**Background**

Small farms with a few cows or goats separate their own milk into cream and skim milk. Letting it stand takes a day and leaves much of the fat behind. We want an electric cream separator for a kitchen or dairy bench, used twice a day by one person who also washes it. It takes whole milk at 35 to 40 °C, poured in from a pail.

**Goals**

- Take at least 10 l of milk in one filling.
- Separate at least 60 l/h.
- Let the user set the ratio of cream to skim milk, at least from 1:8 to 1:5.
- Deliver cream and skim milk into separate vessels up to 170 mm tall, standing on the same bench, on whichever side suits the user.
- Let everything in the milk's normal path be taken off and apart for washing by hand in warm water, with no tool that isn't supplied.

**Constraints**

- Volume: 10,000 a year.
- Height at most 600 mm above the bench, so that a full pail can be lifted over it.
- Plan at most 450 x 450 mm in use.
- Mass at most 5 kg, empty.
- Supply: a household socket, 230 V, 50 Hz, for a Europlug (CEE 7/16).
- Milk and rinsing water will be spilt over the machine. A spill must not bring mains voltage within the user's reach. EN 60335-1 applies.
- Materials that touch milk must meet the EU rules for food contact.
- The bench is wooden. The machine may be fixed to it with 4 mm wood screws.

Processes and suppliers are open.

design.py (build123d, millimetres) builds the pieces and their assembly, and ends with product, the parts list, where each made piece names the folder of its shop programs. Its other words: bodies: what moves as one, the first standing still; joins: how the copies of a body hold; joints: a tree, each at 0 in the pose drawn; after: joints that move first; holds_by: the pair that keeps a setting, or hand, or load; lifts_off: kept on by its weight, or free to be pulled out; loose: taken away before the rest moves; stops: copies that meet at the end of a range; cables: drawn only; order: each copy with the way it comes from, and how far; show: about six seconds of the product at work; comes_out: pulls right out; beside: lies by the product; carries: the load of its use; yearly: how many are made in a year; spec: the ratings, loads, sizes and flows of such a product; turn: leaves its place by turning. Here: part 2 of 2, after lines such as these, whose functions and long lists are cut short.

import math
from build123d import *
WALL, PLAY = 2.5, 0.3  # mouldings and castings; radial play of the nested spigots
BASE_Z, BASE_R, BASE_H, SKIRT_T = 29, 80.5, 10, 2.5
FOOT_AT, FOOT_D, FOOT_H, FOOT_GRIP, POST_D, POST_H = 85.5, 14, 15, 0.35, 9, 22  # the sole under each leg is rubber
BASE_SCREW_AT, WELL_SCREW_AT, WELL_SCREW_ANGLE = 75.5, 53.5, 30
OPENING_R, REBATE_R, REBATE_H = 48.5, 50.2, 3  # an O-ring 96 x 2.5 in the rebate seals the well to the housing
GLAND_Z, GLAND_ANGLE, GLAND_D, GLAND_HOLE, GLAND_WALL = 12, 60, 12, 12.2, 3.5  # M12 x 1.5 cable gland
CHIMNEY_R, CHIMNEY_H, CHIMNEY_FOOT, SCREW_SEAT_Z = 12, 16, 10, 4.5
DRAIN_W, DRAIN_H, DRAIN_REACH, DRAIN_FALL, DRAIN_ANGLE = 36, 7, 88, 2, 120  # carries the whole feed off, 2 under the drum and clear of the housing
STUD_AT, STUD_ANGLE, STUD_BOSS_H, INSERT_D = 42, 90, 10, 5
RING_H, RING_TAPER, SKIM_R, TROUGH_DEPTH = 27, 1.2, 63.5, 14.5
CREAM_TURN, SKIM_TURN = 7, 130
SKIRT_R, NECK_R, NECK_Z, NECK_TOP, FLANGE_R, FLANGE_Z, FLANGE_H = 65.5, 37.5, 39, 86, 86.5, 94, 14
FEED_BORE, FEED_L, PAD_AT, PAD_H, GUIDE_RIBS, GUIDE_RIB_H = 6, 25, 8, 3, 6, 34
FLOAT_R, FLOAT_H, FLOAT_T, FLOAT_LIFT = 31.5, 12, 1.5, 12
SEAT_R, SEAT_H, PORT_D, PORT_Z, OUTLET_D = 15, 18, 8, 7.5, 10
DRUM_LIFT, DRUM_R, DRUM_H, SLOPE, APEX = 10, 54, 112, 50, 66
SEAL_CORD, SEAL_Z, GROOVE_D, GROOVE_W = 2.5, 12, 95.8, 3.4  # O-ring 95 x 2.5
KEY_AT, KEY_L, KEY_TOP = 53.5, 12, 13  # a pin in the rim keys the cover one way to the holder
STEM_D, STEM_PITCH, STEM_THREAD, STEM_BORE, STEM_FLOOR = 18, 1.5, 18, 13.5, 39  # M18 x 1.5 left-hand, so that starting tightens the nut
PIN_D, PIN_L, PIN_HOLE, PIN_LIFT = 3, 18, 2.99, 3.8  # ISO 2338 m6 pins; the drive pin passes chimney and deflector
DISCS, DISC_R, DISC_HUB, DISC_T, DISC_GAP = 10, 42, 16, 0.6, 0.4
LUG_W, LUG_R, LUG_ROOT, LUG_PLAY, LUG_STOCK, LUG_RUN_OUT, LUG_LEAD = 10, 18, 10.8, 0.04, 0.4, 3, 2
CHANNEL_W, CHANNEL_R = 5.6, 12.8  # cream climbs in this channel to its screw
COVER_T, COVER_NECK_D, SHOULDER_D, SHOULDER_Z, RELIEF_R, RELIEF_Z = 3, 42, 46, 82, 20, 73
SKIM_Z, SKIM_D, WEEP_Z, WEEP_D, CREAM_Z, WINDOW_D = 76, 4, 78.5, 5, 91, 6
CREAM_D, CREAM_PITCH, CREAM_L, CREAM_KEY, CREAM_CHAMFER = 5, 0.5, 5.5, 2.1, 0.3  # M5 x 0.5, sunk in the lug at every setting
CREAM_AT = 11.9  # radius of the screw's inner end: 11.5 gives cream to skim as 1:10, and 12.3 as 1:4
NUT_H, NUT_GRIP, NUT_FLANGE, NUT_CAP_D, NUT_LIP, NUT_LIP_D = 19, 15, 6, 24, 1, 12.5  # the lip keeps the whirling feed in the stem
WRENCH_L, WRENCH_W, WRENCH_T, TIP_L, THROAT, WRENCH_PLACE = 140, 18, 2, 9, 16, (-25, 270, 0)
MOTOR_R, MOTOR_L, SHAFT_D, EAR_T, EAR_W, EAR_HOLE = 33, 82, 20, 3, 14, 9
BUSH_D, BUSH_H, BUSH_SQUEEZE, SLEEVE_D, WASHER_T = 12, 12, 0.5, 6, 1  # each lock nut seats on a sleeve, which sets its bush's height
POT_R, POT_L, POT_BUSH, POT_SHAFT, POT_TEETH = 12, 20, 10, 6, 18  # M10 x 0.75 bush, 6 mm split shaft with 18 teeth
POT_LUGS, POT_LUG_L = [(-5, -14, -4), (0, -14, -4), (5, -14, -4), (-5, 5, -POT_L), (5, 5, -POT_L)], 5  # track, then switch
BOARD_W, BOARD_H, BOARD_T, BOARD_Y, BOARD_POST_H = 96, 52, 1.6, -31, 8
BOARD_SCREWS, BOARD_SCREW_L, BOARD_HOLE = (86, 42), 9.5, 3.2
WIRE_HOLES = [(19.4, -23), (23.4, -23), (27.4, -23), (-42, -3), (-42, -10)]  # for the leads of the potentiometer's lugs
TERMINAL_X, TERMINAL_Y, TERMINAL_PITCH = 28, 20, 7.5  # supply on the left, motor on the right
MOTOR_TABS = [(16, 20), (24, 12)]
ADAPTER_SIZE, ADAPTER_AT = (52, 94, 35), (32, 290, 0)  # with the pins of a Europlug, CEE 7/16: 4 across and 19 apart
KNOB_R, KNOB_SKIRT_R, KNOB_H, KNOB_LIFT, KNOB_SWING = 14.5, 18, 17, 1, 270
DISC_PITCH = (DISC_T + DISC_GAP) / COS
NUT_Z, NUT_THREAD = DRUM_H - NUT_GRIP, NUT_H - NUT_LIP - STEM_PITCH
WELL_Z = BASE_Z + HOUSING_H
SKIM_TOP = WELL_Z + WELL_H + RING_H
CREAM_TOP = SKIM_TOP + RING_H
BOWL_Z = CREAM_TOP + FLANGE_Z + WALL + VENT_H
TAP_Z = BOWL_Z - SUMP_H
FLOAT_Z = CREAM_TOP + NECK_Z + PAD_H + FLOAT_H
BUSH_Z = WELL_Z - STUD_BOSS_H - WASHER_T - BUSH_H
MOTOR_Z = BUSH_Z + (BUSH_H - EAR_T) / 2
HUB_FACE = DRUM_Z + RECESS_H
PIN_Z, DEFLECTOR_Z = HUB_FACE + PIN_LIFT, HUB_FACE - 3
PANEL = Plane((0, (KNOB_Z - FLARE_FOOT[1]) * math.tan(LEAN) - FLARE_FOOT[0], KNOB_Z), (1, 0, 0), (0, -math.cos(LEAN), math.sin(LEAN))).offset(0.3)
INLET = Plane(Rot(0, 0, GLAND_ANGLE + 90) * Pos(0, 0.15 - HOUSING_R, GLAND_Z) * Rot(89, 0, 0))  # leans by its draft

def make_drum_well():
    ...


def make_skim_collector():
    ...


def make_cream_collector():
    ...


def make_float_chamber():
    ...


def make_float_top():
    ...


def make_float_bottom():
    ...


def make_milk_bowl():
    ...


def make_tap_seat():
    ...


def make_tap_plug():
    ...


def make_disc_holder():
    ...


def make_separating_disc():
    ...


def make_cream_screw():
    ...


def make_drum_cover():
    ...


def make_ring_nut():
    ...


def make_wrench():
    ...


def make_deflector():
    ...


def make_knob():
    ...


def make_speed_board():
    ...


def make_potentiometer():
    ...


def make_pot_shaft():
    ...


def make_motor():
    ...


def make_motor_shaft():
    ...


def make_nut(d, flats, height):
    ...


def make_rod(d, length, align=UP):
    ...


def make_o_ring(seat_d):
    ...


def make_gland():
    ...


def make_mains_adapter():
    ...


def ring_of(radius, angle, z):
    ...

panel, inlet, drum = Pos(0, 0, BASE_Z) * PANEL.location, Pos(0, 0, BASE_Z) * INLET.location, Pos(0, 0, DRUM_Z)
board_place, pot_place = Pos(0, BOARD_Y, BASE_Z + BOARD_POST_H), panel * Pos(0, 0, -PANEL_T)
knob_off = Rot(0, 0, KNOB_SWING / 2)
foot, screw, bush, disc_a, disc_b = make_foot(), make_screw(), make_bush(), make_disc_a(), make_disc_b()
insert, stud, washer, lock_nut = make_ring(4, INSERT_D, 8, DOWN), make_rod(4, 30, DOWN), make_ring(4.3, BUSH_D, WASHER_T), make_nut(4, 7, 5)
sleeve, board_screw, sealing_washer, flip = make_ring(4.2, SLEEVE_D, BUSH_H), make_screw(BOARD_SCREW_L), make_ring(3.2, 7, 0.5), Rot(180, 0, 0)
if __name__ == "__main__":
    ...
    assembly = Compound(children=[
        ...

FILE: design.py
        Pos(0, 0, WELL_Z) * Rot(0, 0, DRAIN_ANGLE) * make_drum_well(),  # Drum well-1
        Pos(0, 0, WELL_Z - REBATE_H / 2) * make_o_ring(2 * (OPENING_R - PLAY)),  # Well seal-1
        *[place * sealing_washer for place in ring_of(WELL_SCREW_AT, WELL_SCREW_ANGLE, WELL_Z + SCREW_SEAT_Z)],  # Sealing washer
        *[place * screw for place in ring_of(WELL_SCREW_AT, WELL_SCREW_ANGLE, WELL_Z + SCREW_SEAT_Z + 0.5)],  # Well screw

        pot_place * make_potentiometer(),  # Potentiometer-1
        pot_place * knob_off * make_pot_shaft(),  # Potentiometer shaft-1
        panel * make_nut(POT_BUSH, 16, 5),  # Panel nut-1
        panel * Pos(0, 0, KNOB_LIFT) * knob_off * make_knob(),  # Knob-1
        board_place * make_speed_board(),  # Speed board-1
        *[board_place * Pos(0, 0, BOARD_T) * place * board_screw for place in GridLocations(*BOARD_SCREWS, 2, 2).locations],  # Board screw
        inlet * make_gland(),  # Cord gland-1
        inlet * Pos(0, 0, -GLAND_WALL - 4) * make_nut(GLAND_D, 17, 4),  # Gland nut-1
        Pos(*ADAPTER_AT) * make_mains_adapter(),  # Mains adapter-1
        *[place * flip * insert for place in ring_of(STUD_AT, STUD_ANGLE, WELL_Z - STUD_BOSS_H)],  # Insert
        *[place * stud for place in ring_of(STUD_AT, STUD_ANGLE, WELL_Z - 1)],  # Stud
        *[place * bush for place in ring_of(STUD_AT, STUD_ANGLE, BUSH_Z)],  # Damping bush
        *[place * sleeve for place in ring_of(STUD_AT, STUD_ANGLE, BUSH_Z)],  # Spacer sleeve
        *[place * washer for z in (BUSH_Z + BUSH_H, BUSH_Z - WASHER_T) for place in ring_of(STUD_AT, STUD_ANGLE, z)],  # Washer
        *[place * flip * lock_nut for place in ring_of(STUD_AT, STUD_ANGLE, BUSH_Z - WASHER_T)],  # Lock nut
        Pos(0, 0, MOTOR_Z) * make_motor(),  # Motor-1
        Pos(0, 0, MOTOR_Z) * make_motor_shaft(),  # Motor shaft-1
        Pos(0, 0, DEFLECTOR_Z) * make_deflector(),  # Deflector-1
        Pos(-PIN_L / 2, 0, PIN_Z) * Rot(0, 90, 0) * make_rod(PIN_D, PIN_L),  # Drive pin-1
        drum * make_disc_holder(),  # Disc holder-1
        drum * Pos(KEY_AT, 0, KEY_TOP - KEY_L) * make_rod(PIN_D, KEY_L),  # Locating pin-1
        drum * Pos(0, 0, SEAL_Z) * make_o_ring(GROOVE_D),  # Seal ring-1
        *[drum * Pos(0, 0, i * DISC_PITCH) * disc_a for i in range(0, DISCS, 2)],  # Disc A
        *[drum * Pos(0, 0, i * DISC_PITCH) * disc_b for i in range(1, DISCS, 2)],  # Disc B
        drum * make_separating_disc(),  # Separating disc-1
        drum * Pos(CREAM_AT + CREAM_L, 0, CREAM_Z) * Rot(0, -90, 0) * make_cream_screw(),  # Cream screw-1
        drum * make_drum_cover(),  # Drum cover-1
        drum * Pos(0, 0, NUT_Z) * make_ring_nut(),  # Ring nut-1
        Pos(0, 0, SKIM_TOP) * Rot(0, 0, SKIM_TURN) * make_skim_collector(),  # Skim collector-1
        Pos(0, 0, CREAM_TOP) * Rot(0, 0, CREAM_TURN) * make_cream_collector(),  # Cream collector-1
        Pos(0, 0, CREAM_TOP) * make_float_chamber(),  # Float chamber-1
        Pos(0, 0, FLOAT_Z) * flip * make_float_bottom(),  # Float bottom-1
        Pos(0, 0, FLOAT_Z) * make_float_top(),  # Float top-1
        Pos(0, 0, BOWL_Z) * Rot(0, 0, 90) * make_milk_bowl(),  # Milk bowl-1
        Pos(0, 0, TAP_Z) * Rot(0, 0, 90) * make_tap_seat(),  # Tap seat-1
        Pos(0, 0, TAP_Z) * make_tap_plug(),  # Tap plug-1
        Pos(*WRENCH_PLACE) * Rot(0, 0, 90) * make_wrench(),  # Wrench-1
    ])


def made(name, material, finish, **words):
    return {name: {"folder": name.lower().replace(" ", "_"), "material": material, "finish": finish, **words}}

def thread(male, d, pitch, start, end):
    return {"threads": [{"male": male, "d": d, "pitch": pitch, "from": start, "to": end}]}


def copies(name, count=3):
    return [f"{name}-{i + 1}" for i in range(count)]


def at(place, *point):
    return list((place * Pos(*point)).position)


def lead(colour, *stations):
    return {"d": 2.2, "finish": f"{colour} plastic", "through": [["frame", list(point), list(way)] for point, way in stations]}


def terminal(side, pole):
    """The mouth of a screw terminal on the board, and the way into it."""
    return at(board_place, side * TERMINAL_X + pole * TERMINAL_PITCH / 2, TERMINAL_Y + 3, BOARD_T + 4), [0, -1, 0]


def pot_lead(colour, lug, hole):
    return lead(colour, (at(pot_place * Pos(*lug), 0, 0, -POT_LUG_L), -PANEL.z_dir), (at(board_place, *hole, BOARD_T), [0, 0, -1]))


RED, UPWARD = "#b80a0e plastic", [0, 0, 1]
# Its speed follows the board's voltage, not the load: at the knob's end 10,500 rpm with the tap shut, and 10,000 with milk
MOTOR = "permanent-magnet motor 24 V DC 60 W 10500 rpm with fan, thermal cut-out, suppression capacitor, and shaft with 7:24 end, cross hole and groove"
POT = "rotary potentiometer 47k linear with switch 24 V DC 4 A, plastic bush and shaft"
ADAPTER = "plug-in mains adapter 230 V AC to 24 V DC 2.5 A 60 W, class II, with its lead"  # the mains ends at the wall socket, away from the milk
outward, inward = list(PANEL.z_dir), list(-INLET.z_dir)
cord_end = (at(inlet, 0, 0, -8), inward)
tab_z, cream_in = MOTOR_Z - MOTOR_L + 2, 360 * (CREAM_AT - STEM_D / 2) / CREAM_PITCH
stack = [f"Disc {'AB'[i % 2]}-{i // 2 + 1}" for i in range(DISCS)]

product = {
    "name": "Electric cream separator",
    "yearly": 10000,
    "pieces": {
        **made("Base", "ABS V0", "black plastic"),
        **made("Foot", "rubber NR", "black rubber"),
        **made("Housing", "PC-ABS V0", RED),
        **made("Drum well", "PC-ABS V0", RED),
        **made("Knob", "ABS", "black plastic"),
        **made("Speed board", "FR4", "green plastic"),
        **made("Deflector", "PP", "white plastic"),
        **made("Disc holder", "aluminium 6061-T6", "aluminium", **thread(True, STEM_D, STEM_PITCH, [0, 0, DRUM_H - STEM_THREAD], [0, 0, DRUM_H])),
        **made("Disc A", "aluminium 3003-H14", "aluminium"),
        **made("Disc B", "aluminium 3003-H14", "aluminium"),
        **made("Separating disc", "aluminium AlSi12", "aluminium", **thread(False, CREAM_D, CREAM_PITCH, [CHANNEL_R, 0, CREAM_Z], [LUG_R, 0, CREAM_Z])),
        **made("Cream screw", "stainless steel 304", "stainless steel", **thread(True, CREAM_D, CREAM_PITCH, [0, 0, 0], [0, 0, CREAM_L])),
        **made("Drum cover", "aluminium 6061-T6", "aluminium"),
        **made("Ring nut", "stainless steel 304", "stainless steel", **thread(False, STEM_D, STEM_PITCH, [0, 0, 0], [0, 0, NUT_THREAD])),
        **made("Skim collector", "aluminium AlSi12", "polished aluminium"),
        **made("Cream collector", "aluminium AlSi12", "polished aluminium"),
        **made("Float chamber", "PP", RED),
        **made("Float bottom", "PP", "white plastic"),
        **made("Float top", "PP", "white plastic"),
        **made("Milk bowl", "aluminium 1050-H14", "aluminium"),
        **made("Tap seat", "silicone", "white rubber"),
        **made("Tap plug", "PP", "white plastic"),
        **made("Wrench", "structural steel S355", "zinc steel"),
        "Board screw": {"bought": "TAPPING 2.9x9.5"},
        "Well seal": {"bought": "ORING 96x2.5", "material": "silicone", "finish": "white rubber"},
        "Base screw": {"bought": "TAPPING 2.9x13"},
        "Sealing washer": {"bought": "NYLON M3"},
        "Well screw": {"bought": "TAPPING 2.9x13", "material": "stainless steel 304", "finish": "stainless steel"},
        "Potentiometer": {"bought": POT, "finish": "black plastic", "material": "PBT-GF30 V0", "grams": 16, **thread(True, POT_BUSH, 0.75, [0, 0, 0], [0, 0, 9])},
        "Potentiometer shaft": {"bought": POT, "finish": "black plastic", "material": "PA6", "grams": 1},
        "Panel nut": {"bought": "ISO4035 M10x0.75"},
        "Cord gland": {"bought": "GLAND M12", "finish": "black plastic"},
        "Gland nut": {"bought": "gland lock nut M12x1.5", "finish": "black plastic", "material": "PA6", "grams": 1, **thread(False, GLAND_D, 1.5, [0, 0, 0], [0, 0, 4])},
        "Mains adapter": {"bought": ADAPTER, "finish": "black plastic", "material": "PC V0", "grams": 220},
        "Insert": {"bought": "INSERT M4x8"},
        "Stud": {"bought": "ROD M4x30"},
        "Damping bush": {"bought": "rubber mounting grommet 6 x 12 x 13", "finish": "black rubber", "material": "rubber NR", "grams": 1},
        "Spacer sleeve": {"bought": "spacer sleeve 4.2 x 6 x 12", "finish": "zinc steel", "material": "steel", "grams": 1.4},
        "Washer": {"bought": "large washer ISO 7093 M4", "finish": "zinc steel", "material": "steel", "grams": 0.8},
        "Lock nut": {"bought": "ISO10511 M4"},
        "Motor": {"bought": MOTOR, "finish": "zinc steel", "material": "steel", "grams": 1100},
        "Motor shaft": {"bought": MOTOR, "finish": "steel", "material": "stainless steel 420", "grams": 100},
        "Drive pin": {"bought": "ISO2338 3x18", "material": "stainless steel 304", "finish": "stainless steel"},
        "Locating pin": {"bought": "ISO2338 3x12", "material": "stainless steel 304", "finish": "stainless steel"},
        "Seal ring": {"bought": "ORING 95x2.5", "material": "silicone", "finish": "white rubber"},
    },
    "bodies": {
        "frame": ["Base-1"],
        "knob": ["Knob-1", "Potentiometer shaft-1"],
        "spindle": ["Motor shaft-1", "Deflector-1", "Drive pin-1"],
        "drum": ["Disc holder-1", "Locating pin-1", "Seal ring-1", *stack, "Separating disc-1", "Drum cover-1"],
        "nut": ["Ring nut-1"],
        "cream screw": ["Cream screw-1"],
        "skim spout": ["Skim collector-1"],
        "cream spout": ["Cream collector-1"],
        "feed": ["Float chamber-1", "Milk bowl-1", "Tap seat-1"],
        "float": ["Float bottom-1", "Float top-1"],
        "tap": ["Tap plug-1"],
    },
    "joins": [
        *[[foot_copy, "Base-1", "press"] for foot_copy in copies("Foot")],
        *[[insert_copy, "Drum well-1", "press"] for insert_copy in copies("Insert")],  # knurled, and melted in
        *[[stud_copy, insert_copy, "glue"] for stud_copy, insert_copy in zip(copies("Stud"), copies("Insert"))],  # thread locker
        ["Knob-1", "Potentiometer shaft-1", "press"],
        ["Deflector-1", "Motor shaft-1", "snap"],
        ["Drive pin-1", "Motor shaft-1", "press"],
        ["Locating pin-1", "Disc holder-1", "press"],
        ["Float top-1", "Float bottom-1", "weld"],  # ultrasonic; the shear joint is drawn as welded
        ["Milk bowl-1", "Float chamber-1", "rests"],
        ["Tap seat-1", "Milk bowl-1", "snap"],
    ],
    "joints": [
        {"name": "speed", "type": "hinge", "on": "frame", "moves": "knob", "at": at(panel, 0, 0, 0), "axis": list(-PANEL.z_dir), "range": [0, KNOB_SWING], "holds_by": ["Potentiometer-1", "Potentiometer shaft-1"]},
        {"name": "spin", "type": "hinge", "on": "frame", "moves": "spindle", "at": [0, 0, MOTOR_Z], "axis": [0, 0, -1]},
        {"name": "unseat", "type": "slide", "on": "spindle", "moves": "drum", "at": [0, 0, HUB_FACE], "axis": UPWARD, "range": [0, 35], "comes_out": True, "lifts_off": True, "after": {"skim swivel.slide": 100}},
        # The nut is undone with the drum off its shaft; here only the feed is lifted
        {"name": "lock", "type": "screw", "on": "drum", "moves": "nut", "at": at(drum, 0, 0, NUT_Z), "axis": UPWARD, "pitch": -STEM_PITCH, "range": [-360 * STEM_D / STEM_PITCH, 0], "comes_out": True, "after": {"lift": 60}},
        # The cream screw's fine thread locks itself, pressed by the screw's own centrifugal force
        {"name": "cream", "type": "screw", "on": "drum", "moves": "cream screw", "at": at(drum, LUG_R, 0, CREAM_Z), "axis": [-1, 0, 0], "pitch": CREAM_PITCH, "range": [-360 * (LUG_R - CREAM_AT) / CREAM_PITCH, cream_in], "comes_out": True, "holds_by": ["Cream screw-1", "Separating disc-1"]},
        {"name": "skim swivel", "type": "turn-slide", "on": "frame", "moves": "skim spout", "at": [0, 0, SKIM_TOP - RING_H], "axis": UPWARD, "range": {"slide": [0, 100], "turn": [-180, 180]}, "comes_out": True},
        {"name": "cream swivel", "type": "hinge", "on": "skim spout", "moves": "cream spout", "at": [0, 0, SKIM_TOP], "axis": UPWARD, "lifts_off": True},
        {"name": "lift", "type": "slide", "on": "cream spout", "moves": "feed", "at": [0, 0, CREAM_TOP], "axis": UPWARD, "range": [0, 60], "loose": True},
        {"name": "level", "type": "slide", "on": "feed", "moves": "float", "at": [0, 0, FLOAT_Z], "axis": UPWARD, "range": [0, FLOAT_LIFT], "holds_by": "load"},
        {"name": "tap", "type": "hinge", "on": "feed", "moves": "tap", "at": [0, 0, TAP_Z], "axis": [0, 0, -1], "lifts_off": True, "holds_by": ["Tap seat-1", "Tap plug-1"]},
    ],
    "stops": [
        {"joint": "unseat", "at": 0, "between": ["Disc holder-1", "Motor shaft-1"]},
        {"joint": "cream", "at": cream_in, "between": ["Cream screw-1", "Disc holder-1"]},
        {"joint": "level", "at": 0, "between": ["Float bottom-1", "Float chamber-1"]},
        {"joint": "level", "at": FLOAT_LIFT, "between": ["Float top-1", "Tap seat-1"]},
    ],
    "cables": [
        {"d": 6.5, "finish": "black rubber", "through": [  # 2 x 1 mm2; its 1.5 m are drawn short
            ["frame", at(Pos(*ADAPTER_AT), 0, -ADAPTER_SIZE[1] / 2 - 15, ADAPTER_SIZE[2] / 2), [0, -1, 0]], ["frame", [50, 180, 4], [0.3, -1, 0]], ["frame", at(inlet, 0, 0, 22), inward], ["frame", *cord_end]]},
        lead("red", cord_end, ([-25, 25, BASE_Z + 8], [-1, -1, 0]), terminal(-1, -1)),
        lead("black", cord_end, ([-18, 18, BASE_Z + 8], [-1, -1, 0]), terminal(-1, 1)),
        lead("red", ([*MOTOR_TABS[0], tab_z], [0, 0, -1]), terminal(1, -1)),
        lead("black", ([*MOTOR_TABS[1], tab_z], [0, 0, -1]), terminal(1, 1)),
        *map(pot_lead, ("white", "yellow", "grey", "red", "red"), POT_LUGS, WIRE_HOLES),
    ],
    "order": [
        {"put": ["Housing-1"]},
        {"put": ["Cord gland-1"], "from": list(INLET.z_dir), "travel": 20},
        {"put": ["Gland nut-1"], "path": [list(INLET.z_dir * -15), [0, 0, -40]]},
        {"put": ["Mains adapter-1"], "from": UPWARD, "travel": 40},
        {"put": ["Potentiometer-1", "Potentiometer shaft-1"], "path": [list(PANEL.z_dir * -30), [0, 0, -90]]},
        {"put": ["Panel nut-1"], "from": outward, "travel": 25},
        {"put": ["Knob-1"], "from": outward, "travel": 25},
        {"group": "well", "steps": [
            {"put": ["Drum well-1"]},
            {"put": copies("Insert"), "from": [0, 0, -1], "travel": 15},
            {"put": copies("Stud"), "from": [0, 0, -1], "travel": 15},
            {"put": ["Well seal-1"], "from": [0, 0, -1], "travel": 35}]},
        {"put": ["@well"], "from": UPWARD, "travel": 45},
        {"put": copies("Sealing washer"), "from": UPWARD, "travel": 45},
        {"put": copies("Well screw"), "from": UPWARD, "travel": 55},
        {"put": copies("Washer"), "from": [0, 0, -1], "travel": 135},
        {"group": "motor", "steps": [
            {"put": ["Motor-1", "Motor shaft-1"]},
            {"put": ["Drive pin-1"], "from": [1, 0, 0], "travel": 25},  # on a bench press, with the shaft in a vee block
            {"put": copies("Damping bush"), "from": UPWARD, "travel": 15},
            {"put": copies("Spacer sleeve"), "from": UPWARD, "travel": 15}]},
        {"put": ["@motor"], "from": [0, 0, -1], "travel": 190},
        {"put": copies("Washer", 6)[3:], "from": [0, 0, -1], "travel": 125},
        {"put": copies("Lock nut"), "from": [0, 0, -1], "travel": 125},
        {"group": "base", "steps": [
            {"put": ["Base-1"]},
            {"put": copies("Foot"), "from": [0, 0, -1], "travel": 20},
            {"put": ["Speed board-1"], "from": UPWARD, "travel": 20},
            {"put": copies("Board screw", 4), "from": UPWARD, "travel": 20}]},
        {"put": ["@base"], "from": [0, 0, -1], "travel": 45},  # wired first, lying beside the housing; the slack of its leads is left out
        {"put": copies("Base screw"), "from": [0, 0, -1], "travel": 45},
        {"put": ["Deflector-1"], "from": UPWARD, "travel": 30},
        {"group": "top disc", "steps": [{"put": ["Separating disc-1"]}, {"put": ["Cream screw-1"], "from": [1, 0, 0], "travel": 40}]},
        {"group": "drum", "steps": [
            {"put": ["Disc holder-1"]},
            {"put": ["Locating pin-1"], "from": [0, 0, -1], "travel": 15},
            {"put": ["Seal ring-1"], "from": UPWARD, "travel": 100},
            *[{"put": [disc_copy], "from": UPWARD, "travel": 95} for disc_copy in stack],
            {"put": ["@top disc"], "from": UPWARD, "travel": 85},
            {"put": ["Drum cover-1"], "from": UPWARD, "travel": 105},
            {"put": ["Ring nut-1"], "from": UPWARD, "travel": NUT_H}]},
        {"put": ["@drum"], "from": UPWARD, "travel": 35},
        {"put": ["Skim collector-1"], "from": UPWARD, "travel": 100},
        {"put": ["Cream collector-1"], "from": UPWARD, "travel": 75},
        {"put": ["Float chamber-1"], "from": UPWARD, "travel": 35},
        {"group": "float", "steps": [{"put": ["Float bottom-1"]}, {"put": ["Float top-1"], "from": UPWARD, "travel": 10}]},
        {"put": ["@float"], "from": UPWARD, "travel": 75},
        {"group": "bowl", "steps": [{"put": ["Milk bowl-1"]}, {"put": ["Tap seat-1"], "from": UPWARD, "travel": 200}]},
        {"put": ["@bowl"], "from": UPWARD, "travel": 40},
        {"put": ["Tap plug-1"], "from": UPWARD, "travel": 195},
        {"put": ["Wrench-1"], "from": UPWARD, "travel": 20},
    ],
    "show": [
        {"move": {"skim swivel.turn": -15, "cream swivel": 40, "tap": 90}, "seconds": 1},
        {"move": {"speed": KNOB_SWING, "spin": 720}, "seconds": 1.5},
        {"move": {"tap": 0, "spin": 1800}, "seconds": 1, "steady": True},
        {"move": {"level": FLOAT_LIFT - 2, "spin": 4320}, "seconds": 2.5, "steady": True},
    ],
    "beside": ["Wrench-1"],
    "carries": [{"on": ["Milk bowl-1"], "newtons": 125, "at": [0, 0, TAP_Z]}],  # 12 litres of milk
    "spec": {
        "size": [365, None, 532], "volts": 230, "watts": 60,
        "mates": [["Base-1", f"PCD {2 * FOOT_AT:g}"]],
        "loads": [{"in": "Drum cover-1", "bar": 18}, {"joint": "spin", "newton_metres": 0.4}],  # milk at the drum's wall, at 10% over speed; the motor's stall torque
        "flows": [  # bar is the head in the bowl; the drum's own pressure stands under loads
            {"of": "milk", "bar": 0.02, "in": [SEAT_R - 2, 0, TAP_Z + PORT_Z], "out": [0, 0, CREAM_TOP + NECK_Z - FEED_L + 2], "open": {"tap": 0}, "shut": {"tap": 90}, "bore": 5},
            {"of": "milk", "bar": 0.02, "in": at(drum, 0, 0, NUT_Z - 10), "out": at(drum, 0, SHOULDER_D / 2 - 2, SKIM_Z), "bore": 1},
            {"of": "milk", "bar": 0.02, "in": at(drum, 0, 0, NUT_Z - 10), "out": at(drum, LUG_R - 2, 0, CREAM_Z), "bore": 1},
        ],
    },
}
